Nurseries that grow pot plants under glass move thousands of pots a week by hand cart along narrow concrete aisles. They need a battery-driven, self-guiding transport robot that carries potted plants between benches and packing room. It must also obey a panel on the machine and a radio remote. One worker loads it from the side without climbing or kneeling.

The floors are wet, with door sills, drain gaps and ramps. Pots drip on the machine all day. People work in the same aisles, so it must stop before it touches them, and anyone at either end must be able to stop it by hand. If it fails, one person must be able to roll it away.

It is a middle-priced product: it competes with a worker and a cart, not with a warehouse system. The maker is a small sheet-metal and machining shop. It can't pay for steel moulds, and its tumbler for breaking edges takes nothing longer than 300 mm.

| Item | Target or limit |
|---|---|
| Yearly volume | 50 |
| Payload | 80 kg |
| Pots of 120 mm carried at once | 36 or more |
| Plant height with pot, under any cover | 220 mm |
| Speed on the level | 0.5 m/s or more |
| Work per charge | 6 h |
| Turning radius, middle of rear axle | 0.55 m at most |
| Ramp, driven and held fully laden | 10 degrees |
| Sill / gap | 25 mm / 50 mm |
| Length / width / height | 1,200 / 680 / 1,100 mm at most, in any driving position |
| Mass without load | 140 kg at most |
| Air | up to 40 °C, damp |
| Obstacle straight ahead or behind | no contact from full speed, laden |
| Charging | from the nurseries' 24 V, 10 A chargers |

The designer's answer:

**What the aisle asks of the machine**

At the limits the robot weighs 140 + 80 = 220 kg. A 10 degree ramp then pulls with 220 x 9.81 x sin 10° = 375 N. Each axle carries about 1.08 kN.

1. **All four wheels drive.** Two driven wheels and two 125 mm castors would be cheaper. At a 25 mm sill such castors need a push of 1.08 kN x tan 53° = 1.4 kN, and two driven tyres at a friction of 0.7 give 0.76 kN. I use four 260 mm tyres. A front wheel that climbs unaided asks 540 N x 0.13 m x sin 36° = 41 N m. Over a 50 mm gap the tyre sinks 2.4 mm.

2. **The front pair steers.** Skid steering saves the linkage. With a 625 mm wheelbase and 514 mm track, though, dragging the tyres round at a friction of 0.7 asks about 38 N m of each wheel, three times what the ramp asks, and shakes the pots at every turn. Steered wheels roll round.

3. **One arm turns both wheels.** Two steering motors would need two gearboxes and an electronic match between them. One central arm with two track rods gives 60 degrees at the inner wheel and 46 at the outer for 26.5 degrees of arm swing. I aim at 0.5 m to keep a margin: 625 / tan 60° + 125 = 486 mm.

**Torque, and what happens at a post**

4. **Wheel drives.** A 200 W, 3,000 rpm motor on a 68:1 right-angle gearbox gives 44 rpm, or 0.6 m/s, and 0.64 x 68 x 0.75 = 32.6 N m; I count on 32, and on 65 at peak. The ramp asks 375 / 4 x 0.13 = 12 N m. Two 6204 bearings in a flanged housing carry the wheel, so the gearbox carries only torque. Four spring brakes of 0.3 N m hold 4 x 0.3 x 68 / 0.13 = 628 N.

5. **Steering drive.** The tyre's middle runs 95 mm outboard of its kingpin, because gearbox and upright motor need the room inboard. One front wheel that pulls alone gives 246 N x 0.095 m = 23 N m, which the linkage multiplies by nearly 2.5 at its worst, a little short of full lock: about 58 N m. The same motor on 200:1 gives 0.64 x 200 x 0.65 = 83 N m, and 166 at peak. Scrubbing both laden wheels round with the robot held still should take about 150, so that margin is thin: it has to be measured before release, and if it fails, the wheels must roll while they steer.

6. **A clutch in the steering.** A blow on a front tyre would go straight into key and gears, so the gearbox has a slip clutch set to 200 N m. The angle sensor reads the shaft beyond the clutch and keeps its zero. Kingpins and steering shaft are 25 mm 42CrMo4 in taper roller bearings. Fixed stops at 28 degrees only catch a fault.

**Where 36 pots stand**

7. **Three levels.** One level for 36 pots is 1,080 x 480 or 960 x 600 mm. Either would reach over the nose and its controls and cover the batteries. I use the body's hatch (12 pots) and two shelves of 680 x 450 mm (15 each). The hatch carries 40 kg and each shelf 20, which keeps half the load low. Braking at 0.3 g pulls with about 66 N on each laden shelf, which puts 66 N x (0.36 + 0.62 m) / 4 = 16 N m on each post's foot; the joint should stay shut to 55.

8. **Frame.** Welded 30 x 30 x 2 mm S235 tube takes posts, drives and batteries. The orange DC01 sheets are covers. A 20 x 40 mm tube between the front wheels leads a bumper blow into the frame.

**Power, water and heat in one body**

9. **Batteries.** Two sealed 12 V, 45 Ah lead batteries hold 1,080 Wh. Lithium would save mass, but the 140 kg limit allows lead, which is cheaper. They lie between the axles under the hatch.

10. **Water.** The deck sheds it over its sides and into a gutter at the rear. The hatch lies on foam. Power units are sealed one by one, since the bay's sides are open beside the batteries.

11. **Heat.** A fan's filter would clog, so the 12 W computer is clamped through thermal pads to the box floor and the belly plate. Through 0.198 m² at about 8 W/m²K, 12 W warms the plate by 7.6 K.

**Stopping short of people**

12. **Three layers.** Five ultrasonic heads slow the robot, and their switching outputs cut the drives at 500 mm (300 from the nose's slanted faces). A bench edge level with the middle shelf stands 725 - 235 = 490 mm above them, the cameras look down, and the nose slips under it. So two more heads hang under the ends of that shelf, and cut the drives at 500 mm too. Laden, at 203 kg and with 0.1 s of delay, it stops on the level in 0.6 x 0.1 + 203 x 0.6² / (2 x 628) = 0.118 m. A safety edge on the bumper serves slow docking. Stop buttons hang at both ends of the middle shelf. A hold-to-run button frees the brakes for pushing; hand levers do so without power.

**Making, at 50 a year**

- Sheet: laser cut and bent, mostly with inside radii equal to the thickness. Exposed edges of large sheets are brushed before bending, as they don't fit the tumbler.
- Frame: sawn tube with square ends. Screws into it pass 7.5 mm holes for M6, as welding may move a seat by 0.7 mm.
- Housings, shafts, hubs and rims: turned. Each wheel housing's bearing seats are bored in one chucking.
- Steering joints: dowel holes are reamed through both pieces together, and the pair is numbered.
- Lid: ABS, vacuum formed on one raised tool, so it has 3 degrees of draft.
- Bought: gearmotors, tyres, bearings, seals, ball joints, batteries, drivers, contactor, safety relay, computer, sensors, switches.

**Cables**

- The harness runs along tie bars beside the batteries, through lined notches in the bulkhead and a duct above the steering linkage.
- Steered motors have hanging loops that last from stop to stop.
- Battery leads are 16 mm², motor leads 2.5 mm².

**Assembly and service**

1. Weld and coat frame and body; set the rivet nuts.
2. Build the bearing units on the bench; bolt on pivots, linkage and drives.
3. Fit drivers, power plate, and belly plate with the wired control box; lay the harness.
4. Clamp in the batteries; fit the wheels.
5. Lower the body over the frame; fit rear devices, deck, hatch and lid.
6. Build the rack; test stops, brake release and all three control modes.

Batteries, fuses and control box are reached through the hatch with the rack in place.

**Check against the brief**

| Target | Verdict |
|---|---|
| 50 a year | Met in tooling: one forming tool for the lid and one spinning mandrel for the bumper pods, no steel moulds. The shop's hours aren't worked out yet |
| 80 kg | To be tested; laid out as 40 + 20 + 20 |
| 36 pots | Met: 42 |
| 220 mm plants | Met: 245 mm at the tightest level |
| 0.5 m/s | Met: 0.6 |
| 6 h | To be tested: at a mean draw of 140 W, six hours take 840 of the nominal 1,080 Wh. That is 78%, which wears lead batteries, and over six hours they give less than nominal. Unless the measured draw is lower, they must be larger |
| 0.55 m turn | Met: 0.49 |
| 10 degree ramp | Met in drive and brake. At the ramp's foot the bumper pods clear by about 7 mm on unloaded tyres: to be tested laden; if they touch, they must be shallower |
| Sill and gap | Torque suffices, 41 N m of 65 at peak; grip on wet sills to be tested |
| Size | Met: 1,046 long, 598 wide (about 610 while steering), 996 high |
| 140 kg | Met on paper: about 123 kg, above my 110 kg budget; to be weighed |
| 40 °C, damp | To be tested: I expect about 60 °C at a computer rated to 70 |
| No contact | Met on the level, by calculation, for what the ultrasonic beams meet; missed for low things behind and for bench edges level with the top shelf, and not assured for low things ahead or for bench corners that meet only a corner of the middle shelf. Down the ramp about 230 mm, to be tested |
| 24 V charging | Met in rating: a 24 V, 10 A socket behind a 15 A fuse. Whether the nurseries' plugs suit its interlock pin has to be asked |
| Rolling away by hand | To be tested |
| Loading from the side | No climbing: levels at 414, 728 and 986 mm. Whether the lowest is filled without kneeling, workers have to try |
| Self-guiding, panel, remote | The robot's devices are in the model; the hand-held remote and the software aren't, and have to be proven |
| Middle price | Not costed: parts and labour have to be priced before release |

Weak spots that stay open: there is no suspension, so the tyres take every bump, and whether all four keep their grip on uneven floors is to be tested. The safety edge can't stop the robot from full speed, so it would strike whatever the sensors miss; that calls for the further ones below.

What lies below the ultrasonic beams is left to the cameras in front; behind, nothing sees it. I don't accept that, as someone who has slipped on the wet floor could be run into at 0.6 m/s. Before release, each end needs a low safety-rated sensor that opens the safety relay but lets sills and ramps pass, proven on both and, with the laden robot, on a dummy lying on the floor. Its kind, height and range have to be worked out: within 500 mm a 10 degree ramp rises 88 mm, about as much as an arm on the floor. The model doesn't have it.

The two heads under the middle shelf come to rest 500 - 118 = 382 mm short of a bench edge at their height, and 270 mm down the ramp. A bench corner in line with the shelf's corner lies 225 mm aside, 27 degrees off their axis at 500 mm, and isn't assured: unless the beam proves wide enough, the shelf's corners need heads of their own. An edge level with the top shelf stands 292 mm above them and comes within 500 mm only at 36 degrees off their axis: I count it as missed. Where benches stand that high, each end needs a head under the top shelf too, which the model doesn't have. Leaves on the hatch stand close under the rear one's beam, and benches run beside both: whether these trip them needlessly is to be tested.

design.py (build123d, millimetres) builds the pieces and their assembly, and ends with product, the parts list, where each made piece names the folder of its shop programs. Its other words: bodies: what moves as one, the first standing still; joins: how the copies of a body hold; joints: a tree, each at 0 in the pose drawn; stops: copies that meet at the end of a range; loops: pins that close a linkage; couples: gears, screws, belts and cables; rolls: how it runs on the floor; cables: drawn only; order: each copy with the way it comes from, and how far; show: about six seconds of the product at work; along: threaded on before the wire is fixed; carries: the load of its use; yearly: how many are made in a year; spec: the ratings, loads, sizes and flows of such a product; drives: what moves each axis; tools: tool points with their payload; unit: two parts of one bought reducer or screw; tolerances: datums, sizes and fits that matter, by piece. Part 1 of 4:

FILE: design.py
"""Greenhouse plant transport robot: four driven wheels, the front pair steered, and a three-level rack. x forward, y left, z up."""

import functools
import math

from build123d import *


# ---- Running gear
TYRE_D, TYRE_W = 260, 84
AXLE_Z = TYRE_D / 2
REAR_X, KING_X, KING_Y = -325, 300, 125
KING_OFFSET = 33  # from the kingpin to the face that carries the bearing housing
STEER_X, STEER_POSE = 440, 10  # pivot of the steering arm, and its angle as drawn
STEER_LOCK, STEER_STOP = 26.5, 28  # swing each way for the 0.5 m turning radius, and to the stops, which only catch a fault
ARM_REACH, ARM_SPREAD, KNUCKLE_ARM = 115, 15, 65  # the Ackermann linkage
ARM_T, ARM_HUB_D, ARM_EYE_R, ROD_HOLE = 8, 64, 12, 8.1
STOP_T, STOP_W, STOP_TIP, STOP_LAP = 8, 70, 30, 24  # a steering stop, and how far it laps the cross tube's face
WHEEL_SPIN = (0, 30, -10, 0)  # front left, front right, rear right, rear left

# ---- Frame
TUBE, TUBE_WALL, TUBE_R = 30, 2, 3
FRAME_IN, FRAME_REAR, FRAME_LOW, FRAME_TOP = 189, -415, 75, 406
RAIL_Y, FRAME_OUT = FRAME_IN + TUBE / 2, FRAME_IN + TUBE
LOW_Z, TOP_Z = FRAME_LOW + TUBE / 2, FRAME_TOP - TUBE / 2
BAY_X = (-165, 95)  # uprights of the battery bay
LOW_CROSS_X = (FRAME_REAR + TUBE / 2, *BAY_X)
PLATE, BEARING_PLATE = 6, (110, 128)
TOP_CROSS_X = (*LOW_CROSS_X, KING_X - (BEARING_PLATE[0] + TUBE) / 2, KING_X + (BEARING_PLATE[0] + TUBE) / 2)
FRAME_FRONT = TOP_CROSS_X[-1] + TUBE / 2
RAIL_L, CROSS_L = FRAME_FRONT - FRAME_REAR, 2 * FRAME_IN
UPRIGHT_L, LOW_RAIL_L = FRAME_TOP - FRAME_LOW - 2 * TUBE, BAY_X[1] - BAY_X[0] + TUBE
FLOOR_SCREW_Y, END_SCREW_Y, NOSE_SCREW_X = 150, 100, 290
PIVOT_Z = 386  # undersides of the bearing plates of kingpins and steering
TUBE_DRAIN_Y = 170  # drains of the two front cross tubes
VENT_D, DRAIN_D, HARNESS_Z, NOTCH, GROMMET_T = 4, 8, 338, (26, 60, 10), 3  # the notch's depth, height and corner radius
SLEEVE_D, SLEEVE_HOLE, SLEEVE_TAP, TIE_BAR_D, TIE_BAR_Y, TIE_HOLE = 20, 20.25, 20, 8, 196, 6
STRUT, STRUT_X, STRUT_SCREW_X = (20, 40), (BAY_X[1] + TUBE / 2, 576), (512, 530)
DUCT_X, DUCT_W, DUCT_H = 180, 100, 24
WELD_HOLE = 7.5  # for M6 screws that go into the welded frame, whose seats may stray 0.7
TAB_T, TAB_W, TAB_REACH, TAB_LEG, TAB_HOLE = 3, 24, 72, 28, 18
BELLY_T, DECK_T, POWER_PLATE_T, POWER_PLATE_Y = 3, 3, 3, 115
HATCH_X, HATCH_Y, HATCH_LAP, DECK_SCREW_X = (-412, 107), 194, 10, (*BAY_X, TOP_CROSS_X[3])
HATCH_LIP, HAND_SLOT, HAND_SLOT_Z, DRIP_LIP, POST_HOLE = 42, (100, 18), 27, 18, 19
FOAM_T, FOAM_GAP, HATCH_SPACER_D = 3, 2, 12  # spacers leave each foam gasket two thirds of its thickness
CLEAR = {3: 3.4, 4: 4.5, 5: 5.5, 6: 6.6, 8: 9}  # clearance holes
CLINCH = {4: (5.4, 7.9, 2), 5: (6.4, 8.7, 2), 6: (8.7, 11, 4)}  # shank, body and height of the clinch nuts
RIVET_NUT_D, RIVET_NUT_L, RIVET_HEAD = 9, 13, (13, 1)  # M6
GLAND_HOLE = 12.2  # for M12 glands and sockets

# ---- Bearing unit of a wheel; z runs outward from the mounting face
PILOT_D, PILOT_L, FLANGE_D, FLANGE_T, HOUSING_D, HOUSING_L, BOLT_CIRCLE = 60, 5, 96, 9, 60, 50, 80
PILOT_PLAY = 0.2  # the plates are bored before they are welded
BEARING_ID, BEARING_OD, BEARING_W, BEARING_SPLIT = 20, 47, 14, 28.6  # 6204
JOURNAL_D, SEAT_BORE = BEARING_ID + 0.01, BEARING_OD - 0.02  # k6 and N7
SHOULDER_D, SPACER_L = 41, 12
BEARING_Z = (-2, -2 + BEARING_W + SPACER_L)
COLLAR_Z, COLLAR_D, HUB_Z = BEARING_Z[1] + BEARING_W, 25, 52
BORE_GROOVE, SHAFT_GROOVE = (49.5, 1.85), (19, 1.3)  # DIN 472 and DIN 471
SEAL_Z, SEAL_W = 42, 7
HUB_L, SEAT_D, GEAR_SEAT_D, SLIP, CENTRE_HOLE = 30, 20, 18, 0.03, 3
SHAFT_ENDS, JOURNAL_END, THREAD_D, THREAD_PITCH, RELIEF = (-64, 103), -5.5, 14, 1.5, (11.8, 3)
KEY, KEY_DEEP, KEY_ROOM, KEY_GRIP = 6, 3.5, 2.8, 0.02  # DIN 6885, P9 in the shaft
HUB_KEY, GEAR_KEY = (65, 25), (-36, 40)  # middle and length

# ---- Bearing unit of a kingpin and of the steering shaft: two 32005 taper rollers back to back, whose pressure centres stand 39 apart.
# Each cup is pressed home on a shoulder between the two, which carries the wheel's load; the cages have the whole bore to turn in.
# A wheel that meets a post at full speed, and can't give way (555 N m), loads each with 14 kN of the 32 it bears, and the pin with 335 MPa.
TAPER_ID, TAPER_W, KING_BACK, KING_COLLAR_D = 25, 15, 6, 32
CUP_W, CUP_BORE, CUP_ANGLE, CONE_RIBS = 11.5, 37.4, 16, (31, 37.5)  # 32005 X: T = B = 15, C = 11.5; its cup takes a shoulder of d40 to d42, its cone a spacer to d30
KING_JOURNAL_D, TAPER_Z = TAPER_ID + 0.01, (BEARING_Z[0] - KING_BACK, COLLAR_Z - TAPER_W)  # k6
TAPER_SPACER_L, CONE_SPACER_D = TAPER_Z[1] - TAPER_Z[0] - TAPER_W, (TAPER_ID + 0.2, 30)
CUP_SEATS = (TAPER_Z[0] + TAPER_W, TAPER_Z[1])
KING_NUT, KING_RELIEF, KING_END = (38, 7), (22.7, 2.5), -16  # KM5, M25 x 1.5, tightened with a pronged socket
KING_TOP, END_CAP = -18.5, (7, 1.5)  # the housing rises past the pin's end, and takes an end cap of that width and wall
STEER_SEAT_D, STEER_SEAT_END, STEER_KEY, MAGNET_SPIGOT, MAGNET_CAP = 22, -76, (-48, 50), (10, 5), (16, 8)
KING_FLANGE_D, KING_FLANGE_T, KING_CIRCLE, KING_PILOT = 60, 10, 44, (20, 6)
DOWEL_D, DOWEL_L = 8, 16  # two in each flange, between its screws, in holes that are reamed through flange and plate together
DOWEL_PRESS, DOWEL_SLIP, DOWELS = DOWEL_D - 0.02, DOWEL_D + 0.02, [(KING_CIRCLE / 2, 0), (-KING_CIRCLE / 2, 0)]
KNUCKLE_W, KNUCKLE_FOOT, KNUCKLE_DEEP, RIB_X, RIB_FOOT = 120, 54, 72, 47, 14
ARM_TOP = PIVOT_Z - HUB_Z - KING_FLANGE_T
KNUCKLE_H = ARM_TOP - ARM_T - AXLE_Z

# ---- Gearmotor: 68:1 hypoid gearbox, 90 frame; 60 mm brushless motor along y
GEAR_RATIO, GEAR_FRAME, GEAR_DEEP, MOTOR_FRAME, MOTOR_OFFSET = 68, 90, 62, 60, 15
MOTOR_Z = -PLATE - GEAR_DEEP / 2
MOTOR_Y = (55, 130, 154, 174)  # flange, then the ends of stator, brake and encoder; 7 mm stay free under the kingpin's screws
PLUG_Y, PLUG_D, PLUG_Z = (85, 142, 163), (8, 4, 5), MOTOR_Z - 42  # motor, brake and encoder plugs, and their cables
BRAKE_LEVER = (4, 10, 55)

# ---- Steering gearmotor: the same motor on a 200:1 hypoid gearbox, 100 frame, with a slip clutch between gear and hollow shaft, and an absolute angle sensor over that shaft
STEER_RATIO, STEER_FRAME, STEER_DEEP, STEER_REGISTER, STEER_MOTOR_AT = 200, 100, 80, 14, (0, 5, -11)
ANGLE_SENSOR, ANGLE_PITCH, ANGLE_EAR = (36, 14), 52, 3
STEER_LEVER_L = 90  # the hand lever of its brake

# ---- Wheel: split rim for a 3.00-4 tyre
WHEEL_Z, RIM_D, BEAD_D, RIM_W, RIM_FLANGE = 62, 135, 101.6, 68, 4
RIM_BORE, RIM_MOUTH, SPOKE_FACE, RIM_PILOT_D, RIM_WEB, RIM_CIRCLE = 92, 104, 90, 34, 6, 74
HUB_FLANGE_D, HUB_PLAY = 88, 0.1  # the steel hub behind the rim
SPOKE_W, SPOKE_SWIRL, WINDOW_R, WINDOW_CORNER = 17, 4, (23, 45), 5.5
TREAD_BLOCKS, TREAD_DEEP = 28, 5
BEAD_SQUEEZE = 3  # by each flange: the grip that carries the torque into the tyre

# ---- Body
SKIN = 1.5
EDGE_BREAK = 0.3  # of the cut edges that a hand meets; sheets too large for the tumbler are brushed before they are bent
TUB_Y, TUB_FRONT, TUB_CORNER, TUB_TOP, PANEL_LOW = 270, 111.5, 5, 453, 155
SKIRT_Z, REAR_ARCH_R, HEM = (70, 184), 155, 10
RUB_Z, RUB_W, RUB_WALL, RUB_R = 330, 15, 1.5, 2
TRAY_X, TRAY_WRAP, TRAY_SCREW_Z = -431, 46, (372, 425)
WEEP, WEEP_Y = (30, 6), 200  # drains of the gutter between rear panel and tray end
RUB_ENDS = (FRAME_REAR - TUBE, TUB_FRONT - SKIN)
TRAY_SCREW_X = TRAY_X + TRAY_WRAP - 12
TABS = [(BAY_X[0] + TUBE / 2 + TAB_T, 256), (BAY_X[1] - TUBE / 2, 300), (BAY_X[1] - TUBE / 2, 170)]
NOSE_IN = FRAME_OUT + RIVET_HEAD[1]  # the nose bears on the heads of two rivet nuts
NOSE_X, NOSE_Y, FACE_Y, FACET, NOSE_R, NOSE_LOW = 547, NOSE_IN + SKIN, 120, 60, 50, 122
CORNER_X = NOSE_X - (NOSE_Y - FACE_Y) / math.tan(math.radians(FACET))
ARCH_R, ARCH_Z = 166, 164  # the steered tyre passes the arch, the chin plate and the skid with 10 mm or more
BEAD_TUBE, BEAD_WALL, BEAD_Z = 10, 1.5, (408, 442)
BACK_X, NOSE_TOP, LID_EAR, EAR_X = 366, 456, 466, (390, 456)
LID_Z, LID_TOP, LID_T, LID_PLAY, LID_DRAFT, LID_CORNER, LID_EDGE = 449, 538, 2.5, 2.5, 3, 22, 12
LID_FLAT_X, LID_R, CHANNEL_W, CHANNEL_DEEP, BOSS_D, BOSS_H = 430, 200, 170, 14, 52, 15
CHANNEL_Z, BOSS_Z = LID_TOP - CHANNEL_DEEP, LID_TOP + BOSS_H
LID_SCREW_X, LID_SCREW_Z, LID_HOLE = (402, 446), 458, 7
LID_PAD = (60, 14)  # foam on the shell's ears takes up the lid's play
KEY_AT, PANEL_AT, RADIO_AT, LID_UNIT_PITCH = (408, 140), (406, -148), (406, -5), 70
POD_AT, POD_D, POD_H, POD_R = (534, 158), 94, 67, 14
CHIN_T = 3
CHIN_Z = NOSE_LOW - CHIN_T
BAND_X, BAND_TIP, BAND_R, BAND_H, CHIN_REAR = 564, 584, 450, 42, 502
BAND_Y = POD_AT[1] - math.sqrt((POD_D / 2) ** 2 - (BAND_X - POD_AT[0]) ** 2) - 0.05
EDGE_T, EDGE_H, EDGE_BEND, EDGE_WRAP, EDGE_LEAD = 10, 30, 25, 30, (-102, 6)  # safety edge on the band and the pods' fronts, and the place and hole of its lead
SKID_AT, SKID_W, SKID_H, SKID_T, SKID_HOLE, SKID_PITCH = (474, 211.5), 18, 67, 4, 13, 9
STEP_AT, STEP_PITCH = (536, -75), 16
CAMERA_Y, CAMERA_Z, CAMERA_TILT, LENS_HOLE, WINDOW_D, WINDOW_T = 70, 362, 30, 28, 40, 2
BRACKET_T, BRACKET_Z, BRACKET_LEG, BRACKET_SHELF, BRACKET_SCREW = 2, 338, 26, 55, (30, 320)
CAMERA_BACK, CAMERA_PITCH = 44, 20  # the lenses stand clear of their windows
SONAR_D, SONAR_Z, SONAR_FACET, REAR_SONAR_Y = 18, 235, 46, 90
PANEL_D, PANEL_HOLE, CHARGER_AT = 22, 22.3, (-64, 285)  # the charging socket on the rear panel
ISOLATOR_Z, ISOLATOR_FLANGE, ISOLATOR_BODY, ISOLATOR_HOLE, ISOLATOR_PITCH = 235, (68, 4), (50, 32), 52, 54  # the isolator beside it
POLE_PITCH, POLE_COLLAR, POLE_L = 28, (16, 4), 16  # its two M8 studs
POLE_FOOT = ISOLATOR_BODY[1] + POLE_COLLAR[1]
LUG_W, LUG_T, LUG_L, LUG_BARREL, BOOT_WALL = 13, 2.5, 36, (8.5, 20), 1.5  # DIN 46235, 16 mm2 for M8

# ---- Rack
POST_D, POST_X, SHELF_Z, SHELF, SHELF_T, SHELF_LIP = 16, (-305, 335), (725, 983), (680, 450), 2.5, 13
SHELF_NOTCH = 2 * SHELF_T + 1  # relieves each corner, where two bends meet
RACK_X, DECK_Z = sum(POST_X) / 2, FRAME_TOP + DECK_T
HATCH_Z = DECK_Z + FOAM_GAP
POST_L = (SHELF_Z[0] - FRAME_TOP, SHELF_Z[1] - SHELF_Z[0] - SHELF_T)
POST_TAP, POST_DRILL, FOOT_M, TAP_DRILL = 22, 27, 10, {8: 6.8, 10: 8.5}
POST_FLATS, GRIP_DOWN, TOMMY_D = (13, 14), 40, 5  # a spanner tightens a post, a bar through its cross hole a battery pillar
STOP_BRACKET, STOP_BRACKET_T, STOP_Y, STOP_DOWN, STOP_SCREW = (32, 56, 60), 2, 160, 34, (20, 32)  # a stop button at each end of the middle shelf
RELEASE_Y = 90  # the brake release button, beside the rear stop button, under the thumb of whoever pushes the robot
DECK_GLAND, BACK_GLAND = (POST_X[0], 236), (-198, 430)  # for their leads
SHELF_RIB, SHELF_RIB_X = (20, 10, 2, 436), 110
POTS = [(-150, -125), (50, -145), (200, -155), (-230, 10), (-60, 60), (130, 40)]

# ---- Electrics
BATTERY, BATTERY_X, TERMINAL, PAD = (197, 165, 170), sum(BAY_X) / 2, (77, 60), (30, 326, 3)
BATTERY_Y = (BATTERY[1] + 0.5) / 2
TRAY, TRAY_T, LINER = (207, 340, 28), 1.5, (140, 20)  # the lips' foam liners yield to cases that are 2 mm over size
BAR_W, BAR_H, BAR_T, BAR_SCREW_Y = 36, 20, 2, 179
CUSHION_T, CUSHION_SQUEEZE = 10, 3.5
BATTERY_Z = FRAME_LOW + TRAY_T + PAD[2]
BAR_Z = BATTERY_Z + BATTERY[2] + CUSHION_T - CUSHION_SQUEEZE
PILLAR_L = BAR_Z - FRAME_LOW
DRIVER_AT, DRIVER_HOLES, DRIVER_H, SOCKET_H = (-230, 305), (68, 108), 25, 4
STEER_DRIVER_Z, STEER_DRIVER_PITCH = 320, 70
POWER_UNITS = {"fuse": (-70, 298, 44), "contactor": (5, 275, 34), "bus": (0, 205, 90), "converter": (70, 335, 54), "relay": (-42, 348, 84), "control fuse": (-56, 258, 40)}  # y, z and screw pitch
JUNCTION_AT, JUNCTION_PITCH = (-130, 436), 90
BOX, BOX_X, BOX_T, BOX_FLANGE, MOUNT_PITCH = (130, 210, 80), -313, 1.5, 18, (96, 120)
BOX_DRAIN_X = -214  # drains the belly plate ahead of the box
THERMAL_T, THERMAL_R = 0.5, 2  # two thermal pads lead the computer's heat through the box's floor into the belly plate
COMPUTER_STUD, BOX_STUD = (3, 10), (4, 12)  # thread and length of the clinch studs that clamp them, whose heads lie flush and keep the floor shut
COVER_SPACER_D, COVER_W, COVER_LIP = 8, 141, 12
BOX_Z, COVER_HOLES = FRAME_LOW + THERMAL_T, (90, BOX[1] + 22)
BOX_PORTS = [(-84, 42), (-52, 42), (-10, 34), (9, 56), (28, 34), (47, 56), (66, 34), (85, 56)]
SOCKET_DEEP, SOCKET_OUT, PLUG_OUT = 8, 12, 32
BOARD_PLUG_X, COMPUTER_PLUG = 28, (-30, 0)
BOARD, BOARD_Y, BOARD_HOLES, COMPUTER_AT, COMPUTER_HOLES, STANDOFF = (90, 116, 1.6), 38, (80, 106), (-9, -66), (92, 50), (4.2, 10)
COMPUTER, USB_UP, SUPPLY_UP = (76, 66, 46), 32, 26  # its case, and the heights of its sockets over its base
COMPUTER_BASE, COMPUTER_Z = (COMPUTER_HOLES[0] + 10, COMPUTER[1]), BOX_T + THERMAL_T

LOW = (Align.CENTER, Align.CENTER, Align.MIN)
HIGH = (Align.CENTER, Align.CENTER, Align.MAX)
X, Y, Z = Vector(1, 0, 0), Vector(0, 1, 0), Vector(0, 0, 1)
SIDES = (1, -1)  # left, right


# ================================================================ sketches that many pieces share

def half_section(points):
    """The half section of a round piece, from (radius, z) points."""
    with BuildSketch(Plane.XZ) as section:
        Polygon(*points, align=None)
    return section.sketch


def strip(plane, points, radii, t):
    """The section of a bent sheet: one face runs along the points, the metal lies to its left; radii are inside radii."""
    points = [Vector(p) for p in points]
    ways = [(b - a).normalized() for a, b in zip(points, points[1:])]
    lefts = [Z.cross(w) for w in ways]
    shifts = [lefts[0], *((a + b) / (1 + a.dot(b)) for a, b in zip(lefts, lefts[1:])), lefts[-1]]
    other = [p + s * t for p, s in zip(points, shifts)]
    outside = [a.cross(b).Z > 0 for a, b in zip(ways, ways[1:])]
    with BuildSketch(plane) as section:
        with BuildLine():
            FilletPolyline(*points, radius=[r + t * o for r, o in zip(radii, outside)])
            FilletPolyline(*other, radius=[r + t * (not o) for r, o in zip(radii, outside)])
            Line(points[0], other[0])
            Line(points[-1], other[-1])
        make_face()
    return section.sketch


def hem(plane, edge):
    """The section of an open hem on a top edge at the plane's origin, folded toward its x; its root fills that edge's break."""
    with BuildSketch(plane) as section:
        with Locations((1.5 * SKIN, 0)):
            Circle(1.5 * SKIN)
            Circle(0.5 * SKIN, mode=Mode.SUBTRACT)
            Rectangle(4 * SKIN, 2 * SKIN, align=(Align.CENTER, Align.MAX), mode=Mode.SUBTRACT)
        with Locations((2 * SKIN, 0)):
            Rectangle(SKIN, HEM, align=(Align.MIN, Align.MAX))
        if edge:
            Rectangle(SKIN, 2 * edge, align=(Align.MIN, Align.MAX))
    return section.sketch


def break_edges(sheet, t, edge, open_holes=()):
    """Chamfers the outline, windows and open holes (by diameter) of the sheet that is being built, on both faces. With an edge of 0 it stays as cut."""
    def across(e):
        return abs(e.length - t) < 1e-3

    if edge:
        cuts = [f for f in sheet.faces() if 2 * f.area < t * sum(e.length for e in f.edges()) and any(map(across, f.edges()))]
        edges = [e for f in cuts for e in f.edges() if not across(e)]
        chamfer([e for e in edges if edges.count(e) == 1 and (not e.is_closed or round(2 * e.radius, 2) in open_holes)], edge)


def box_section(w=TUBE, h=TUBE, wall=TUBE_WALL, r=TUBE_R):
    with BuildSketch(Plane.YZ) as section:
        RectangleRounded(w, h, r)
        RectangleRounded(w - 2 * wall, h - 2 * wall, r - wall, mode=Mode.SUBTRACT)
    return section.sketch


def circle_of_four(d, start=45):
    return [(d / 2 * math.cos(math.radians(start + 90 * k)), d / 2 * math.sin(math.radians(start + 90 * k))) for k in range(4)]


def corners(w, h, at=(0, 0)):
    return [(at[0] + i * w / 2, at[1] + j * h / 2) for i in (-1, 1) for j in (-1, 1)]


def housing_holes(plane=Plane.XY):
    """The pilot bore and bolt holes that take a bearing housing."""
    with BuildSketch(plane) as holes:
        Circle(PILOT_D / 2)
        with Locations(*circle_of_four(BOLT_CIRCLE)):
            Circle(CLEAR[8] / 2)
    return holes.sketch


def keyed_bore(d):
    with BuildSketch() as bore:
        Circle(d / 2)
        Rectangle(d / 2 + KEY_ROOM, KEY, align=(Align.MIN, Align.CENTER))
    return bore.sketch


RIVET_NUT_SEAT = (RIVET_NUT_D / 2, RIVET_NUT_D / 2 + 0.5, 2 * TUBE_WALL, 90)  # radius, countersink radius, depth and angle


def at(origin, z, x=None):
    return Plane(origin=origin, x_dir=x, z_dir=z).location


# ================================================================ frame

def make_top_rail():
    with BuildPart() as rail:
        extrude(box_section(), amount=RAIL_L)
        with Locations(*[(x - FRAME_REAR, 0, TUBE / 2) for x in POST_X]):
            Hole(SLEEVE_HOLE / 2)
        with Locations(at((NOSE_SCREW_X - FRAME_REAR, 0, 0), Y)):
            Hole(RIVET_NUT_D / 2)
        with Locations(*[(x - FRAME_REAR, 0, TUBE / 2) for x in DECK_SCREW_X]):
            CounterSinkHole(*RIVET_NUT_SEAT)
    return rail.part


def make_post_sleeve():
    """Welded through both walls of the rail. A post stands on its bare end face, drawn down by an M10 stud: the joint stays shut to 55 N m."""
    with BuildPart() as sleeve:
        Cylinder(SLEEVE_D / 2, TUBE, align=HIGH)
        Hole(TAP_DRILL[FOOT_M] / 2)
        Hole(FOOT_M / 2, SLEEVE_TAP)
    return sleeve.part


def make_cross_tube():
    with BuildPart() as tube:
        extrude(box_section(), amount=CROSS_L / 2, both=True)
        with Locations(*[(s * FLOOR_SCREW_Y, 0, TUBE / 2) for s in SIDES], *[at((s * END_SCREW_Y, TUBE / 2, 0), Y) for s in SIDES]):
            CounterSinkHole(*RIVET_NUT_SEAT)
    return tube.part


def make_front_cross_tube():
    """Carries the bearing plates, in the deck's run-off: closed on top and at the sides, with a drain under each end, through which it is waxed inside."""
    with BuildPart() as tube:
        extrude(box_section(), amount=CROSS_L / 2, both=True)
        with Locations(*[at((s * TUBE_DRAIN_Y, 0, -TUBE / 2), -Z) for s in SIDES]):
            Hole(DRAIN_D / 2, 2 * TUBE_WALL)
    return tube.part


def make_bottom_rail():
    with BuildPart() as tube:
        extrude(box_section(), amount=LOW_RAIL_L / 2, both=True)
    return tube.part


def vented_tube(length, w=TUBE, wall=TUBE_WALL, r=TUBE_R):
    with BuildPart() as tube:
        extrude(box_section(w, TUBE, wall, r), amount=length / 2, both=True)
        with Locations((0, 0, -TUBE / 2)):
            Cylinder(VENT_D / 2, 2 * TUBE_WALL, align=LOW, mode=Mode.SUBTRACT)
    return tube.part


def make_upright():
    return vented_tube(UPRIGHT_L)


def make_drive_plate():
    """Carries a rear drive, on the origin, and its motor driver, and walls the power bay off from the tyre's spray."""
    rear, front = FRAME_REAR - REAR_X, BAY_X[0] - TUBE / 2 - REAR_X
    with BuildPart() as plate:
        with BuildSketch():
            with Locations((rear, FRAME_LOW - AXLE_Z)):
                Rectangle(front - rear, FRAME_TOP - TUBE - FRAME_LOW, align=Align.MIN)
            with Locations(*corners(*DRIVER_HOLES, (DRIVER_AT[0] - REAR_X, DRIVER_AT[1] - AXLE_Z))):
                Circle(CLEAR[5] / 2, mode=Mode.SUBTRACT)
        extrude(amount=PLATE)
        extrude(housing_holes(), amount=PLATE, mode=Mode.SUBTRACT)
    return plate.part


def make_bearing_plate():
    with BuildPart() as plate:
        Box(*BEARING_PLATE, PLATE, align=LOW)
        extrude(housing_holes(), amount=PLATE, mode=Mode.SUBTRACT)
    return plate.part


def notch(grow=0, plane=Plane.XY):
    """The harness's way through the bulkhead, beside an upright; the upright's face is on x = 0."""
    with BuildSketch(plane) as way:
        RectangleRounded(2 * (NOTCH[0] + grow), NOTCH[1] + 2 * grow, NOTCH[2] + grow)
        Rectangle(2 * NOTCH[1], 2 * NOTCH[1], align=(Align.MIN, Align.CENTER), mode=Mode.INTERSECT)
    return way.sketch


def make_bulkhead():
    with BuildPart() as wall:
        with BuildSketch():
            with Locations((0, (FRAME_LOW + FRAME_TOP) / 2)):
                Rectangle(CROSS_L, UPRIGHT_L)
            with Locations(*[at((s * FRAME_IN, HARNESS_Z, 0), Z, -s * X) for s in SIDES]):
                add(notch(), mode=Mode.SUBTRACT)
            with Locations(*[(s * STEER_DRIVER_PITCH / 2, STEER_DRIVER_Z) for s in SIDES]):
                Circle(CLEAR[4] / 2, mode=Mode.SUBTRACT)
        extrude(amount=SKIN)
    return wall.part


def make_bumper_strut():
    """Runs between the steered wheels, and leads a blow on the bumper straight into the frame."""
    with BuildPart() as strut:
        extrude(box_section(*STRUT), amount=STRUT_X[1] - STRUT_X[0])
        with Locations(*[(x - STRUT_X[0], 0, 0) for x in STRUT_SCREW_X]):
            Hole(WELD_HOLE / 2)
    return strut.part


def make_body_tab():
    with BuildPart() as tab:
        extrude(strip(Plane.XY, [(0, -TAB_REACH), (0, 0), (-TAB_LEG, 0)], [TAB_T], TAB_T), amount=TAB_W / 2, both=True)
        with Locations(at((-TAB_HOLE, 0, 0), Y)):
            CounterSinkHole(*RIVET_NUT_SEAT)
    return tab.part


TIE_BAR_L = BAY_X[1] - BAY_X[0] - TUBE


def make_tie_bar():
    """The harness is tied to it, beside the batteries and clear of their way out."""
    with BuildPart() as bar:
        Cylinder(TIE_BAR_D / 2, TIE_BAR_L, align=LOW)
    return bar.part


def make_cable_duct():
    """Keeps the cables to the nose off the steering linkage."""
    with BuildPart() as duct:
        channel = [(-DUCT_W / 2, DUCT_H), (-DUCT_W / 2, 0), (DUCT_W / 2, 0), (DUCT_W / 2, DUCT_H)]
        extrude(strip(Plane.YZ, channel, [SKIN] * 2, SKIN), amount=FRAME_FRONT - DUCT_X, dir=X)
        with Locations(*[at((x, 0, DUCT_H / 2 + 1), Y) for x in (10, 24)]):
            Hole(TIE_HOLE / 2, DUCT_W)
    return duct.part


def make_steering_stop():
    """Hangs from the foremost cross tube, with its step on the edge of the steering's bearing plate, and is welded to both; the steering arm meets its straight edge."""
    high, weld = PIVOT_Z - ARM_TOP + ARM_T, PIVOT_Z - FRAME_TOP + TUBE
    top, step = STOP_LAP - weld, BEARING_PLATE[1] / 2 - stop_y()
    with BuildPart() as stop:
        with BuildSketch():
            Polygon((0, 0), (0, -high), (STOP_TIP, -high), (STOP_W, -weld), (STOP_W, top), (step, top), (step, 0), align=None)
        extrude(amount=STOP_T / 2, both=True)
    return stop.part


def make_belly_plate(edge=EDGE_BREAK):
    """Also the control box's heat sink: its underside lies in the open air, and is coated so that it radiates."""
    with BuildPart() as plate:
        with BuildSketch():
            with Locations((FRAME_REAR, 0)):
                RectangleRounded(BAY_X[1] + TUBE / 2 - FRAME_REAR, CROSS_L, 6, align=(Align.MIN, Align.CENTER))
            with Locations(*[(x, s * FLOOR_SCREW_Y) for x in LOW_CROSS_X for s in SIDES]):
                Circle(WELD_HOLE / 2, mode=Mode.SUBTRACT)
            with Locations(*corners(*MOUNT_PITCH, (BOX_X, 0))):
                Circle(CLEAR[4] / 2, mode=Mode.SUBTRACT)
            with Locations((BATTERY_X, 0), (BOX_DRAIN_X, 0)):
                Circle(DRAIN_D / 2, mode=Mode.SUBTRACT)
            with Locations(*[(BATTERY_X, s * BAR_SCREW_Y) for s in SIDES]):
                Circle(CLEAR[8] / 2, mode=Mode.SUBTRACT)
        extrude(amount=BELLY_T)
        break_edges(plate, BELLY_T, edge)
    return plate.part


def make_power_plate():
    with BuildPart() as plate:
        with BuildSketch():
            with Locations((0, FRAME_LOW + 2)):
                RectangleRounded(2 * POWER_PLATE_Y, FRAME_TOP - FRAME_LOW - 4, 6, align=(Align.CENTER, Align.MIN))
            with Locations(*[(s * END_SCREW_Y, z) for s in SIDES for z in (LOW_Z, TOP_Z)]):
                Circle(WELD_HOLE / 2, mode=Mode.SUBTRACT)
            with Locations(*[(y + s * pitch / 2, z) for y, z, pitch in POWER_UNITS.values() for s in SIDES]):
                Circle(CLEAR[4] / 2, mode=Mode.SUBTRACT)
        extrude(amount=POWER_PLATE_T)
    return plate.part


HATCH_SCREWS = [(x, s * FLOOR_SCREW_Y) for x in LOW_CROSS_X for s in SIDES]


def deck_openings():
    with BuildSketch() as openings:
        for a, b in zip(LOW_CROSS_X, LOW_CROSS_X[1:]):
            with Locations(((a + b) / 2, 0)):
                RectangleRounded(b - a - TUBE, 2 * (HATCH_Y - HATCH_LAP), 8)
    return openings.sketch


def make_deck():
    """Sheds water over its sides, outboard of the power bay, and over a drip lip into the gutter behind the rear panel."""
    rear, wide, step, narrow, front = TRAY_X + 6, TUB_Y - 5, TUB_FRONT - 4, FRAME_OUT, BACK_X - 3
    with BuildPart() as deck:
        with BuildSketch() as outline:
            half = [(FRAME_REAR, wide), (step, wide), (step, narrow), (front, narrow)]
            Polygon(*[(x, -y) for x, y in half], *half[::-1], align=None)
            fillet(outline.vertices().filter_by(lambda v: v.X > 0), 2)
            with Locations(*HATCH_SCREWS, *[(x, s * RAIL_Y) for x in DECK_SCREW_X for s in SIDES]):
                Circle(WELD_HOLE / 2, mode=Mode.SUBTRACT)
            with Locations(*[(x, s * RAIL_Y) for x in POST_X for s in SIDES]):  # the gaps round the posts are filled with sealant, which is not drawn
                Circle(POST_HOLE / 2, mode=Mode.SUBTRACT)
            with Locations(DECK_GLAND):
                Circle(GLAND_HOLE / 2, mode=Mode.SUBTRACT)
            add(deck_openings(), mode=Mode.SUBTRACT)
        extrude(amount=DECK_T)
        extrude(strip(Plane.XZ, [(FRAME_REAR, DECK_T), (rear, DECK_T), (rear, DECK_T - DRIP_LIP)], [DECK_T], DECK_T), amount=wide, both=True)
    return deck.part


def make_hatch(edge=EDGE_BREAK):
    """Laps over the deck's two openings, between the posts: batteries, fuses, drivers and control box are reached with the rack in place. Its rear lip is a handle."""
    rear = HATCH_X[0] - 2 * DECK_T
    with BuildPart() as hatch:
        extrude(strip(Plane.XZ, [(rear, HATCH_LIP), (rear, 0), (HATCH_X[1], 0)], [DECK_T], DECK_T), amount=HATCH_Y, both=True)
        fillet(hatch.edges().filter_by(Axis.Z).group_by(Axis.X)[-1] + hatch.edges().filter_by(Axis.X).group_by(Axis.Z)[-1], 8)
        with BuildSketch(Plane.YZ.offset(rear)):
            with Locations((0, HAND_SLOT_Z)):
                SlotOverall(*HAND_SLOT)
        extrude(amount=DECK_T, mode=Mode.SUBTRACT)
        with Locations(*HATCH_SCREWS):
            Hole(WELD_HOLE / 2)
        break_edges(hatch, DECK_T, edge)
    return hatch.part


def make_hatch_gasket():
    with BuildPart() as gasket:
        with BuildSketch():
            with Locations((sum(HATCH_X) / 2, 0)):
                RectangleRounded(HATCH_X[1] - HATCH_X[0], 2 * HATCH_Y, 8)
            add(deck_openings(), mode=Mode.SUBTRACT)
            with Locations(*HATCH_SCREWS):
                Circle(HATCH_SPACER_D / 2 + 0.25, mode=Mode.SUBTRACT)
        extrude(amount=FOAM_T)
    return gasket.part


def pan(length, width, lip, t):
    """A sheet on z = 0 with four lips bent up."""
    with BuildPart() as part:
        for plane, across, along in ((Plane.XZ, length, width), (Plane.YZ, width, length)):
            lips = [(-across / 2, lip), (-across / 2, 0), (across / 2, 0), (across / 2, lip)]
            extrude(strip(plane, lips, [t] * 2, t), amount=along / 2 - 2 * t, both=True)
    return part.part


def make_battery_tray():
    with BuildPart() as tray:
        add(pan(*TRAY, TRAY_T))
        Hole(DRAIN_D / 2)
    return tray.part


def make_battery_bar():
    """Screwed down on two pillars; its foam cushion presses on the batteries with about 800 N, three times their weight."""
    with BuildPart() as bar:
        channel = [(-BAR_W / 2, BAR_H), (-BAR_W / 2, 0), (BAR_W / 2, 0), (BAR_W / 2, BAR_H)]
        extrude(strip(Plane.XZ, channel, [BAR_T] * 2, BAR_T), amount=BAR_SCREW_Y + 9, both=True)
        with Locations(*[(0, s * BAR_SCREW_Y) for s in SIDES]):
            Hole(CLEAR[8] / 2)
    return bar.part


def make_battery_pad():
    with BuildPart() as pad:
        Box(*PAD, align=LOW)
    return pad.part


def make_tray_liner():
    with BuildPart() as liner:
        Box(*LINER, FOAM_T, align=LOW)
    return liner.part


def make_battery_cushion():
    with BuildPart() as cushion:
        Box(*PAD[:2], CUSHION_T, align=LOW)
    return cushion.part


# ================================================================ bearing unit, knuckle and steering

def housing_outside(end):
    """From the pilot's end over flange and body into the mouth that takes the seal."""
    pilot, flange, body, bore = (PILOT_D - PILOT_PLAY) / 2, FLANGE_D / 2, HOUSING_D / 2, SEAT_BORE / 2
    return [(pilot - 0.6, end), (pilot, end + 0.6), (pilot, 0), (flange - 0.5, 0), (flange, 0.5), (flange, FLANGE_T - 0.5), (flange - 0.5, FLANGE_T),
            (body, FLANGE_T), (body, HOUSING_L - 1), (body - 1, HOUSING_L), (bore + 0.5, HOUSING_L), (bore, HOUSING_L - 1)]


def housing_profile():
    bore, groove, shoulder = SEAT_BORE / 2, BORE_GROOVE[0] / 2, SHOULDER_D / 2
    return [(shoulder, -PILOT_L), *housing_outside(-PILOT_L), (bore, COLLAR_Z + BORE_GROOVE[1]), (groove, COLLAR_Z + BORE_GROOVE[1]),
            (groove, COLLAR_Z), (bore, COLLAR_Z), (bore, BEARING_Z[0]), (shoulder, BEARING_Z[0])]


def kingpin_housing_profile():
    bore, shoulder, (upper, lower) = SEAT_BORE / 2, SHOULDER_D / 2, CUP_SEATS
    return [(bore + 0.5, KING_TOP), *housing_outside(KING_TOP), (bore, lower), (shoulder, lower), (shoulder, upper), (bore, upper), (bore, KING_TOP + 1)]


def flanged_housing(profile):
    with BuildPart() as housing:
        revolve(half_section(profile), Axis.Z)
        with Locations(*circle_of_four(BOLT_CIRCLE)):
            Hole(CLEAR[8] / 2)
    return housing.part


def make_bearing_housing():
    return flanged_housing(housing_profile())


def make_kingpin_housing():
    """Packed with grease between the lip seal below and the end cap above; the steering's gear case closes the third housing."""
    return flanged_housing(kingpin_housing_profile())


INNER_SPACER_BORE = BEARING_ID + 0.2


def make_inner_spacer():
    """Leads the force that presses the shaft in past the balls."""
    return ring(INNER_SPACER_BORE, COLLAR_D, SPACER_L)


OUTER_SPACER_D = (SHOULDER_D, BEARING_OD - 0.2)


def make_bearing_spacer():
    return ring(*OUTER_SPACER_D, SPACER_L)


def make_cone_spacer():
    """Faced to suit its two bearings, which run without play once the nut is tight."""
    return ring(*CONE_SPACER_D, TAPER_SPACER_L)


def journal_profile():
    """The bearing seat with its circlip groove and the collar that the seal runs on."""
    r, groove, z, end = JOURNAL_D / 2, SHAFT_GROOVE[0] / 2, BEARING_Z[0], JOURNAL_END
    return [(r - 0.5, end), (r, end + 0.5), (r, z - SHAFT_GROOVE[1]), (groove, z - SHAFT_GROOVE[1]), (groove, z), (r, z),
            (r, COLLAR_Z), (COLLAR_D / 2 - 0.5, COLLAR_Z), (COLLAR_D / 2, COLLAR_Z + 1), (COLLAR_D / 2, HUB_Z)]


def key_outline(d, middle, length, width):
    with BuildSketch(Plane.YZ.offset(d / 2 - KEY_DEEP)) as outline:
        with Locations((0, middle)):
            SlotOverall(length, width, rotation=90)
    return outline.sketch


def shaft_profile():
    (start, tip), gear, seat, end = SHAFT_ENDS, (GEAR_SEAT_D - SLIP) / 2, (SEAT_D - SLIP) / 2, HUB_Z + HUB_L - RELIEF[1] - 0.5
    return [(0, start + CENTRE_HOLE), (CENTRE_HOLE * math.tan(math.radians(30)), start), (gear - 1, start), (gear, start + 1), (gear, JOURNAL_END), *journal_profile(), (seat, HUB_Z), (seat, end - 0.5), (seat - 0.5, end),
            (RELIEF[0] / 2, end), (RELIEF[0] / 2, end + RELIEF[1]), (THREAD_D / 2, end + RELIEF[1]), (THREAD_D / 2, tip - 1.2), (THREAD_D / 2 - 1.2, tip), (0, tip)]


def make_stub_shaft():
    with BuildPart() as shaft:
        revolve(half_section(shaft_profile()), Axis.Z)
        for d, key in ((SEAT_D, HUB_KEY), (GEAR_SEAT_D, GEAR_KEY)):
            extrude(key_outline(d, *key, KEY - KEY_GRIP), amount=KEY, mode=Mode.SUBTRACT)
    return shaft.part


KING_SEAT_Z = TAPER_Z[0] + 1  # the thread's relief ends under the cone


def pivot_profile():
    """From the nut's thread over the bearing seat and the seal's collar to the flange and its pilot."""
    thread, relief, seat, collar = TAPER_ID / 2, KING_RELIEF[0] / 2, KING_JOURNAL_D / 2, KING_COLLAR_D / 2
    face, pilot, flange = HUB_Z + KING_FLANGE_T, (KING_PILOT[0] - 0.1) / 2, KING_FLANGE_D / 2
    return [(thread - 1, KING_END), (thread, KING_END + 1), (thread, KING_SEAT_Z - KING_RELIEF[1]), (relief, KING_SEAT_Z - KING_RELIEF[1]), (relief, KING_SEAT_Z), (seat, KING_SEAT_Z),
            (seat, COLLAR_Z), (collar - 0.5, COLLAR_Z), (collar, COLLAR_Z + 1), (collar, HUB_Z), (flange - 0.5, HUB_Z), (flange, HUB_Z + 0.5), (flange, face - 0.5), (flange - 0.5, face),
            (pilot, face), (pilot, face + KING_PILOT[1] - 0.6), (pilot - 0.6, face + KING_PILOT[1]), (0, face + KING_PILOT[1])]


def steering_tail():
    """The steering shaft beyond its nut: centre hole, spigot for the sensor's magnet, and the gearbox's seat."""
    end, spigot, seat = STEER_SEAT_END - MAGNET_SPIGOT[1], (MAGNET_SPIGOT[0] - SLIP) / 2, (STEER_SEAT_D - SLIP) / 2
    return [(0, end + CENTRE_HOLE), (CENTRE_HOLE * math.tan(math.radians(30)), end), (spigot - 0.5, end), (spigot, end + 0.5), (spigot, STEER_SEAT_END),
            (seat - 1, STEER_SEAT_END), (seat, STEER_SEAT_END + 1), (seat, KING_END)]


def pivot(tail):
    with BuildPart() as pin:
        revolve(half_section([*tail, *pivot_profile()]), Axis.Z)
        with Locations(*circle_of_four(KING_CIRCLE)):
            Hole(8 / 2)
        with Locations(*DOWELS):
            Hole(DOWEL_PRESS / 2)
    return pin.part


def make_kingpin():
    return pivot([(0, KING_END)])


def make_steering_shaft():
    with BuildPart() as shaft:
        add(pivot(steering_tail()))
        extrude(key_outline(STEER_SEAT_D, *STEER_KEY, KEY - KEY_GRIP), amount=KEY, mode=Mode.SUBTRACT)
    return shaft.part


def pivot_holes():
    """The pilot, screw and dowel holes that take the flange of a kingpin or of the steering shaft."""
    with BuildSketch() as holes:
        Circle(KING_PILOT[0] / 2)
        with Locations(*circle_of_four(KING_CIRCLE)):
            Circle(CLEAR[8] / 2)
        with Locations(*DOWELS):
            Circle(DOWEL_SLIP / 2)
    return holes.sketch


def make_knuckle_web():
    with BuildPart() as web:
        with BuildSketch() as outline:
            with Locations((0, -KNUCKLE_FOOT)):
                Rectangle(KNUCKLE_W, KNUCKLE_H + KNUCKLE_FOOT, align=(Align.CENTER, Align.MIN))
            fillet(outline.vertices().group_by(Axis.Y)[0], 25)
            with Locations((0, 112)):
                RectangleRounded(56, 96, 15, mode=Mode.SUBTRACT)
        extrude(amount=-PLATE)
        extrude(housing_holes(), amount=-PLATE, mode=Mode.SUBTRACT)
    return web.part


def make_knuckle_rib():
    with BuildPart() as rib:
        with BuildSketch():
            Polygon((0, -20), (RIB_FOOT, -20), (KNUCKLE_DEEP - PLATE - 6, KNUCKLE_H), (0, KNUCKLE_H), align=None)
        extrude(amount=PLATE)
    return rib.part

def make_knuckle_top():
    """With its steering arm; the kingpin is on the origin, the wheel toward y. Turned over, it serves the other side."""
    with BuildPart() as top:
        with BuildSketch() as outline:
            with Locations((0, KING_OFFSET)):
                Rectangle(KNUCKLE_W, KNUCKLE_DEEP, align=(Align.CENTER, Align.MAX))
            fillet(outline.vertices().group_by(Axis.Y)[0], 6)
            SlotCenterPoint((KNUCKLE_ARM - 10, 0), (KNUCKLE_ARM, 0), 28)
            add(pivot_holes(), mode=Mode.SUBTRACT)
            with Locations((KNUCKLE_ARM, 0)):
                Circle(ROD_HOLE / 2, mode=Mode.SUBTRACT)
        extrude(amount=ARM_T / 2, both=True)
    return top.part


def make_steering_arm():
    """Screwed and dowelled to the steering shaft's flange, as the knuckles are to theirs. The dowels alone bear the clutch's 200 N m with 90 MPa in shear, and 520 N m with 235."""
    r, wide = ARM_HUB_D / 2, ARM_SPREAD + ARM_EYE_R
    with BuildPart() as arm:
        with BuildSketch():
            with BuildLine():
                FilletPolyline((0, r), (-ARM_REACH - ARM_EYE_R, wide), (-ARM_REACH - ARM_EYE_R, -wide), (0, -r), radius=ARM_EYE_R - 1)
                ThreePointArc((0, -r), (r, 0), (0, r))
            make_face()
            add(pivot_holes(), mode=Mode.SUBTRACT)
            with Locations(*[(-ARM_REACH, s * ARM_SPREAD) for s in SIDES]):
                Circle(ROD_HOLE / 2, mode=Mode.SUBTRACT)
        extrude(amount=ARM_T, dir=Z)
    return arm.part


# ================================================================ wheel

def hub_profile():
    bore, flange, spigot, face, end = SEAT_D / 2, HUB_FLANGE_D / 2, (RIM_PILOT_D - HUB_PLAY) / 2, WHEEL_Z - RIM_WEB, HUB_Z + HUB_L
    return [(bore, HUB_Z + 0.5), (bore + 0.5, HUB_Z), (flange - 0.5, HUB_Z), (flange, HUB_Z + 0.5), (flange, face - 0.5), (flange - 0.5, face), (spigot, face), (spigot, end - 0.6), (spigot - 0.6, end), (bore, end)]


def make_wheel_hub():
    """Takes the key (137 MPa at peak torque) and the nut's pull in steel; the rim's four screws pass the torque on."""
    with BuildPart() as hub:
        revolve(half_section(hub_profile()), Axis.Z)
        extrude(keyed_bore(SEAT_D), amount=HUB_Z + HUB_L, mode=Mode.SUBTRACT)
        with Locations(*RIM_SCREWS):
            Hole(CLEAR[6] / 2)
    return hub.part


def outer_rim_profile():
    face, pilot = WHEEL_Z + RIM_W / 2, RIM_PILOT_D / 2
    return [(pilot, WHEEL_Z + 0.5), (pilot + 0.5, WHEEL_Z), (BEAD_D / 2 - 0.5, WHEEL_Z), (BEAD_D / 2, WHEEL_Z + 0.5),
            (BEAD_D / 2, face - RIM_FLANGE), (RIM_D / 2 - 1, face - RIM_FLANGE), (RIM_D / 2, face - RIM_FLANGE + 1), (RIM_D / 2, face - 1), (RIM_D / 2 - 1, face),
            (RIM_MOUTH / 2, face), (RIM_BORE / 2, SPOKE_FACE), (pilot + 1, SPOKE_FACE), (pilot, SPOKE_FACE - 1)]


def rim_window():
    """One of the four windows; the spokes leave the hub off its centre."""
    with BuildSketch() as window:
        Circle(WINDOW_R[1])
        Circle(WINDOW_R[0], mode=Mode.SUBTRACT)
        with Locations((SPOKE_W / 2 - SPOKE_SWIRL, SPOKE_W / 2 + SPOKE_SWIRL)):
            Rectangle(RIM_D, RIM_D, align=Align.MIN, mode=Mode.INTERSECT)
        fillet(window.vertices(), WINDOW_CORNER)
    return window.sketch


RIM_SCREWS = circle_of_four(RIM_CIRCLE, math.degrees(math.asin(2 * SPOKE_SWIRL / RIM_CIRCLE)))
RIM_TAP, RIM_DRILL = 14, 18


def make_outer_rim():
    with BuildPart() as rim:
        revolve(half_section(outer_rim_profile()), Axis.Z)
        with BuildSketch():
            with PolarLocations(0, 4):
                add(rim_window())
        extrude(amount=WHEEL_Z + RIM_W, mode=Mode.SUBTRACT)
        with Locations(*[(x, y, WHEEL_Z) for x, y in RIM_SCREWS]):
            Cylinder(6 / 2, RIM_TAP, align=LOW, mode=Mode.SUBTRACT)
            Cylinder(5 / 2, RIM_DRILL, align=LOW, mode=Mode.SUBTRACT)
    return rim.part


def inner_rim_profile():
    face, bore = WHEEL_Z - RIM_W / 2, RIM_BORE / 2 - 1
    return [(RIM_PILOT_D / 2, WHEEL_Z), (RIM_PILOT_D / 2, WHEEL_Z - RIM_WEB + 0.6), (RIM_PILOT_D / 2 + 0.6, WHEEL_Z - RIM_WEB), (bore, WHEEL_Z - RIM_WEB), (bore, face + 1), (bore + 1, face),
            (RIM_D / 2 - 1, face), (RIM_D / 2, face + 1), (RIM_D / 2, face + RIM_FLANGE - 1), (RIM_D / 2 - 1, face + RIM_FLANGE),
            (BEAD_D / 2, face + RIM_FLANGE), (BEAD_D / 2, WHEEL_Z - 0.5), (BEAD_D / 2 - 0.5, WHEEL_Z)]


def make_inner_rim():
    with BuildPart() as rim:
        revolve(half_section(inner_rim_profile()), Axis.Z)
        with Locations(*RIM_SCREWS):
            Hole(CLEAR[6] / 2)
    return rim.part


def make_tyre():
    r, w, bead = TYRE_D / 2, TYRE_W / 2, RIM_W / 2 - RIM_FLANGE + BEAD_SQUEEZE
    with BuildPart() as tyre:
        with BuildSketch(Plane.XZ):
            with BuildLine():
                half = [(BEAD_D / 2 - 0.3, bead), (RIM_D / 2 + 1, bead), (RIM_D / 2 + 10, w), (r - 5, w)]
                FilletPolyline(*[(x, -z) for x, z in half], (r + 0.6, 0), *half[::-1], radius=[0, 3, 18, 18, 70, 18, 18, 3, 0], close=True)
            make_face()
            with Locations((r - TREAD_DEEP - 1, -12), (r - TREAD_DEEP - 1, 12)):
                Rectangle(10, 4, align=(Align.MIN, Align.CENTER), mode=Mode.SUBTRACT)
        revolve(axis=Axis.Z)
        with PolarLocations(r - TREAD_DEEP, TREAD_BLOCKS):
            Box(10, 7, 22, align=(Align.MIN, Align.CENTER, Align.CENTER), mode=Mode.SUBTRACT)
        with PolarLocations(r - TREAD_DEEP, TREAD_BLOCKS, 180 / TREAD_BLOCKS):
            with Locations(Pos(-4, 0, 29) * Rot(0, -17, 0), Pos(-4, 0, -29) * Rot(0, 17, 0)):
                Box(16, 8, 32, align=(Align.MIN, Align.CENTER, Align.CENTER), mode=Mode.SUBTRACT)
    return tyre.part


# ================================================================ body

def left_wall(y, front, corner, low, high, rear):
    """A side wall of the rear tub, with its return at the front and the wheel arch."""
    with BuildPart() as wall:
        extrude(strip(Plane.XY.offset(low), [(front, NOSE_Y), (front, y), (rear, y)], [corner], SKIN), amount=high - low, dir=Z)
        with BuildSketch(Plane.XZ):
            with Locations((REAR_X, AXLE_Z)):
                Circle(REAR_ARCH_R)
                Rectangle(2 * REAR_ARCH_R, AXLE_Z, align=(Align.CENTER, Align.MAX))
            with Locations(*[(x - TAB_HOLE, z) for x, z in TABS]):
                Circle(WELD_HOLE / 2)
        extrude(amount=-2 * TUB_Y, mode=Mode.SUBTRACT)
    return wall.part


@functools.cache
def make_left_side_panel(edge=EDGE_BREAK):
    with BuildPart() as panel:
        add(left_wall(TUB_Y, TUB_FRONT, TUB_CORNER, PANEL_LOW, TUB_TOP, TRAY_X + 2 * SKIN))
        with BuildSketch(Plane.XZ):
            with Locations((FRAME_REAR - SKIN, RUB_Z + TUBE / 2)):
                Rectangle(TUBE, RUB_Z, align=Align.MAX)
            with Locations(*[(TRAY_SCREW_X, z) for z in TRAY_SCREW_Z]):
                Circle(CLINCH[5][0] / 2)
        extrude(amount=-2 * TUB_Y, mode=Mode.SUBTRACT)
        break_edges(panel, SKIN, edge)
        start, end = TRAY_X + TRAY_WRAP + 2, TUB_FRONT - 14
        extrude(hem(Plane((start, TUB_Y, TUB_TOP), x_dir=-Y, z_dir=-X), edge), amount=end - start, dir=X)
    return panel.part


def make_right_side_panel(edge=EDGE_BREAK):
    with BuildPart() as panel:
        add(mirror(make_left_side_panel(edge), Plane.XZ, mode=Mode.PRIVATE))
    return panel.part


@functools.cache
def make_left_skirt(edge=EDGE_BREAK):
    with BuildPart() as skirt:
        add(left_wall(TUB_Y + SKIN, TUB_FRONT + SKIN, TUB_CORNER + SKIN, *SKIRT_Z, REAR_X + 100))
        break_edges(skirt, SKIN, edge)
    return skirt.part


def make_right_skirt(edge=EDGE_BREAK):
    with BuildPart() as skirt:
        add(mirror(make_left_skirt(edge), Plane.XZ, mode=Mode.PRIVATE))
    return skirt.part


def make_tray_end(edge=EDGE_BREAK):
    y = TUB_Y + SKIN
    with BuildPart() as end:
        wrap = [(TRAY_X + TRAY_WRAP, y), (TRAY_X, y), (TRAY_X, -y), (TRAY_X + TRAY_WRAP, -y)]
        extrude(strip(Plane.XY.offset(RUB_Z + TUBE / 2), wrap, [SKIN] * 2, SKIN), amount=TUB_TOP - RUB_Z - TUBE / 2, dir=Z)
        with Locations(*[at((TRAY_SCREW_X, 0, z), Y) for z in TRAY_SCREW_Z]):
            Hole(CLEAR[5] / 2, 2 * TUB_Y)
        with Locations(*[(TRAY_X, s * WEEP_Y, RUB_Z + TUBE / 2) for s in SIDES]):
            Box(4 * SKIN, WEEP[0], 2 * WEEP[1], mode=Mode.SUBTRACT)
        break_edges(end, SKIN, edge)
        extrude(hem(Plane((TRAY_X, 0, TUB_TOP), x_dir=X, z_dir=-Y), edge), amount=TUB_Y - 10, both=True)
    return end.part


ISOLATOR_SCREWS = corners(ISOLATOR_PITCH, ISOLATOR_PITCH)


def make_rear_panel(edge=EDGE_BREAK):
    """Rises to the deck, and is the inner wall of the gutter on the rear rail."""
    step = AXLE_Z + math.sqrt(REAR_ARCH_R ** 2 - (FRAME_REAR - REAR_X) ** 2)
    with BuildPart() as panel:
        with BuildSketch() as outline:
            half = [(RAIL_Y, FRAME_LOW), (RAIL_Y, step), (TUB_Y - SKIN, step), (TUB_Y - SKIN, FRAME_TOP)]
            Polygon(*half, *[(-y, z) for y, z in half[::-1]], align=None)
            fillet(outline.vertices().filter_by(lambda v: abs(v.X) < RAIL_Y + 1), 8)
            for d, places in ((WELD_HOLE, [(s * END_SCREW_Y, LOW_Z) for s in SIDES]), (PANEL_HOLE, [CHARGER_AT]),
                              (ISOLATOR_HOLE, [(0, ISOLATOR_Z)]), (CLEAR[5], [(y, ISOLATOR_Z + z) for y, z in ISOLATOR_SCREWS]),
                              (SONAR_D + 0.3, [(s * REAR_SONAR_Y, SONAR_Z) for s in SIDES])):
                with Locations(*places):
                    Circle(d / 2, mode=Mode.SUBTRACT)
        extrude(amount=SKIN)
        break_edges(panel, SKIN, edge)
    return panel.part


def make_rub_rail():
    return vented_tube(RUB_ENDS[1] - RUB_ENDS[0], RUB_W, RUB_WALL, RUB_R)


def make_rear_rail():
    return vented_tube(2 * TUB_Y)


def make_rail_cap():
    with BuildPart() as cap:
        with BuildSketch():
            RectangleRounded(RUB_W, TUBE, RUB_R)
        extrude(amount=SKIN)
    return cap.part


def facet_way(s):
    """Along the facet of that side, from the front face rearward."""
    return Vector(-math.cos(math.radians(FACET)), s * math.sin(math.radians(FACET)), 0)


def facet_out(s):
    return Vector(math.sin(math.radians(FACET)), s * math.cos(math.radians(FACET)), 0)


FRONT_SONARS = [at((NOSE_X, 0, SONAR_Z), X), *[at(Vector(NOSE_X, s * FACE_Y, SONAR_Z) + facet_way(s) * SONAR_FACET, facet_out(s)) for s in SIDES]]


def make_nose_shell(edge=EDGE_BREAK):
    start, (ear, ear_end) = TUB_FRONT - SKIN, EAR_X
    rise = (BEAD_Z[1] - BEAD_Z[0]) / (CORNER_X - start)
    with BuildPart() as shell:
        half = [(start, NOSE_Y), (CORNER_X, NOSE_Y), (NOSE_X, FACE_Y)]
        extrude(strip(Plane.XY, [*[(x, -y) for x, y in half], *half[::-1]], [NOSE_R - SKIN, 2, 2, NOSE_R - SKIN], SKIN), amount=LID_EAR, dir=Z)
        with BuildSketch(Plane.XZ):
            Polygon((start, FRAME_LOW), (KING_X, FRAME_LOW), (KING_X, NOSE_LOW), (NOSE_X + 1, NOSE_LOW), (NOSE_X + 1, NOSE_TOP), (ear_end, NOSE_TOP),
                    (ear_end, LID_EAR), (ear, LID_EAR), (ear, LID_Z - 1), (BACK_X, LID_Z - 1), (BACK_X, BEAD_Z[0] + 3 + rise * (BACK_X - start)), (start, BEAD_Z[0] + 3), align=None)
            with Locations((KING_X, ARCH_Z)):
                Circle(ARCH_R, mode=Mode.SUBTRACT)
                Rectangle(2 * ARCH_R, ARCH_Z, align=(Align.CENTER, Align.MAX), mode=Mode.SUBTRACT)
            with Locations((NOSE_SCREW_X, TOP_Z)):
                Circle(WELD_HOLE / 2, mode=Mode.SUBTRACT)
            with Locations(*[(x, LID_SCREW_Z) for x in LID_SCREW_X]):
                Circle(CLINCH[5][0] / 2, mode=Mode.SUBTRACT)
        extrude(amount=TUB_Y, both=True, mode=Mode.INTERSECT)
        for d, places in ((SONAR_D + 0.3, FRONT_SONARS), (LENS_HOLE, [at((NOSE_X, s * CAMERA_Y, CAMERA_Z), X) for s in SIDES]),
                          (CLEAR[4], [at((NOSE_X, s * BRACKET_SCREW[0], BRACKET_SCREW[1]), X) for s in SIDES])):
            with Locations(*places):
                Hole(d / 2, 2 * SKIN)
        break_edges(shell, SKIN, edge, [LENS_HOLE])
    return shell.part


BEAD_OFF = BEAD_TUBE / 2 + 0.03
BEAD_R = NOSE_R + BEAD_OFF


def bead_corners(s):
    """Start, corner and end of the bead along the nose's top edge."""
    corner = Vector(CORNER_X + BEAD_OFF * math.tan(math.radians(FACET / 2)), s * (NOSE_Y + BEAD_OFF), BEAD_Z[1])
    return Vector(TUB_FRONT + 1, corner.Y, BEAD_Z[0]), corner, Vector(NOSE_X, s * FACE_Y, BEAD_Z[1]) + facet_out(s) * BEAD_OFF + facet_way(s) * 2


def bead_legs():
    """The lengths to and from the bead's corner, and the angle there."""
    a, b, c = bead_corners(1)
    return (b - a).length, (c - b).length, (b - a).get_angle(c - b)


def make_nose_bead():
    first, second, angle = bead_legs()
    with BuildPart() as bead:
        with BuildLine():
            FilletPolyline((0, 0), (first, 0), Vector(first, 0) + X.rotate(Axis.Z, angle) * second, radius=BEAD_R)
        with BuildSketch(Plane.YZ):
            Circle(BEAD_TUBE / 2)
            Circle(BEAD_TUBE / 2 - BEAD_WALL, mode=Mode.SUBTRACT)
        sweep()
    return bead.part
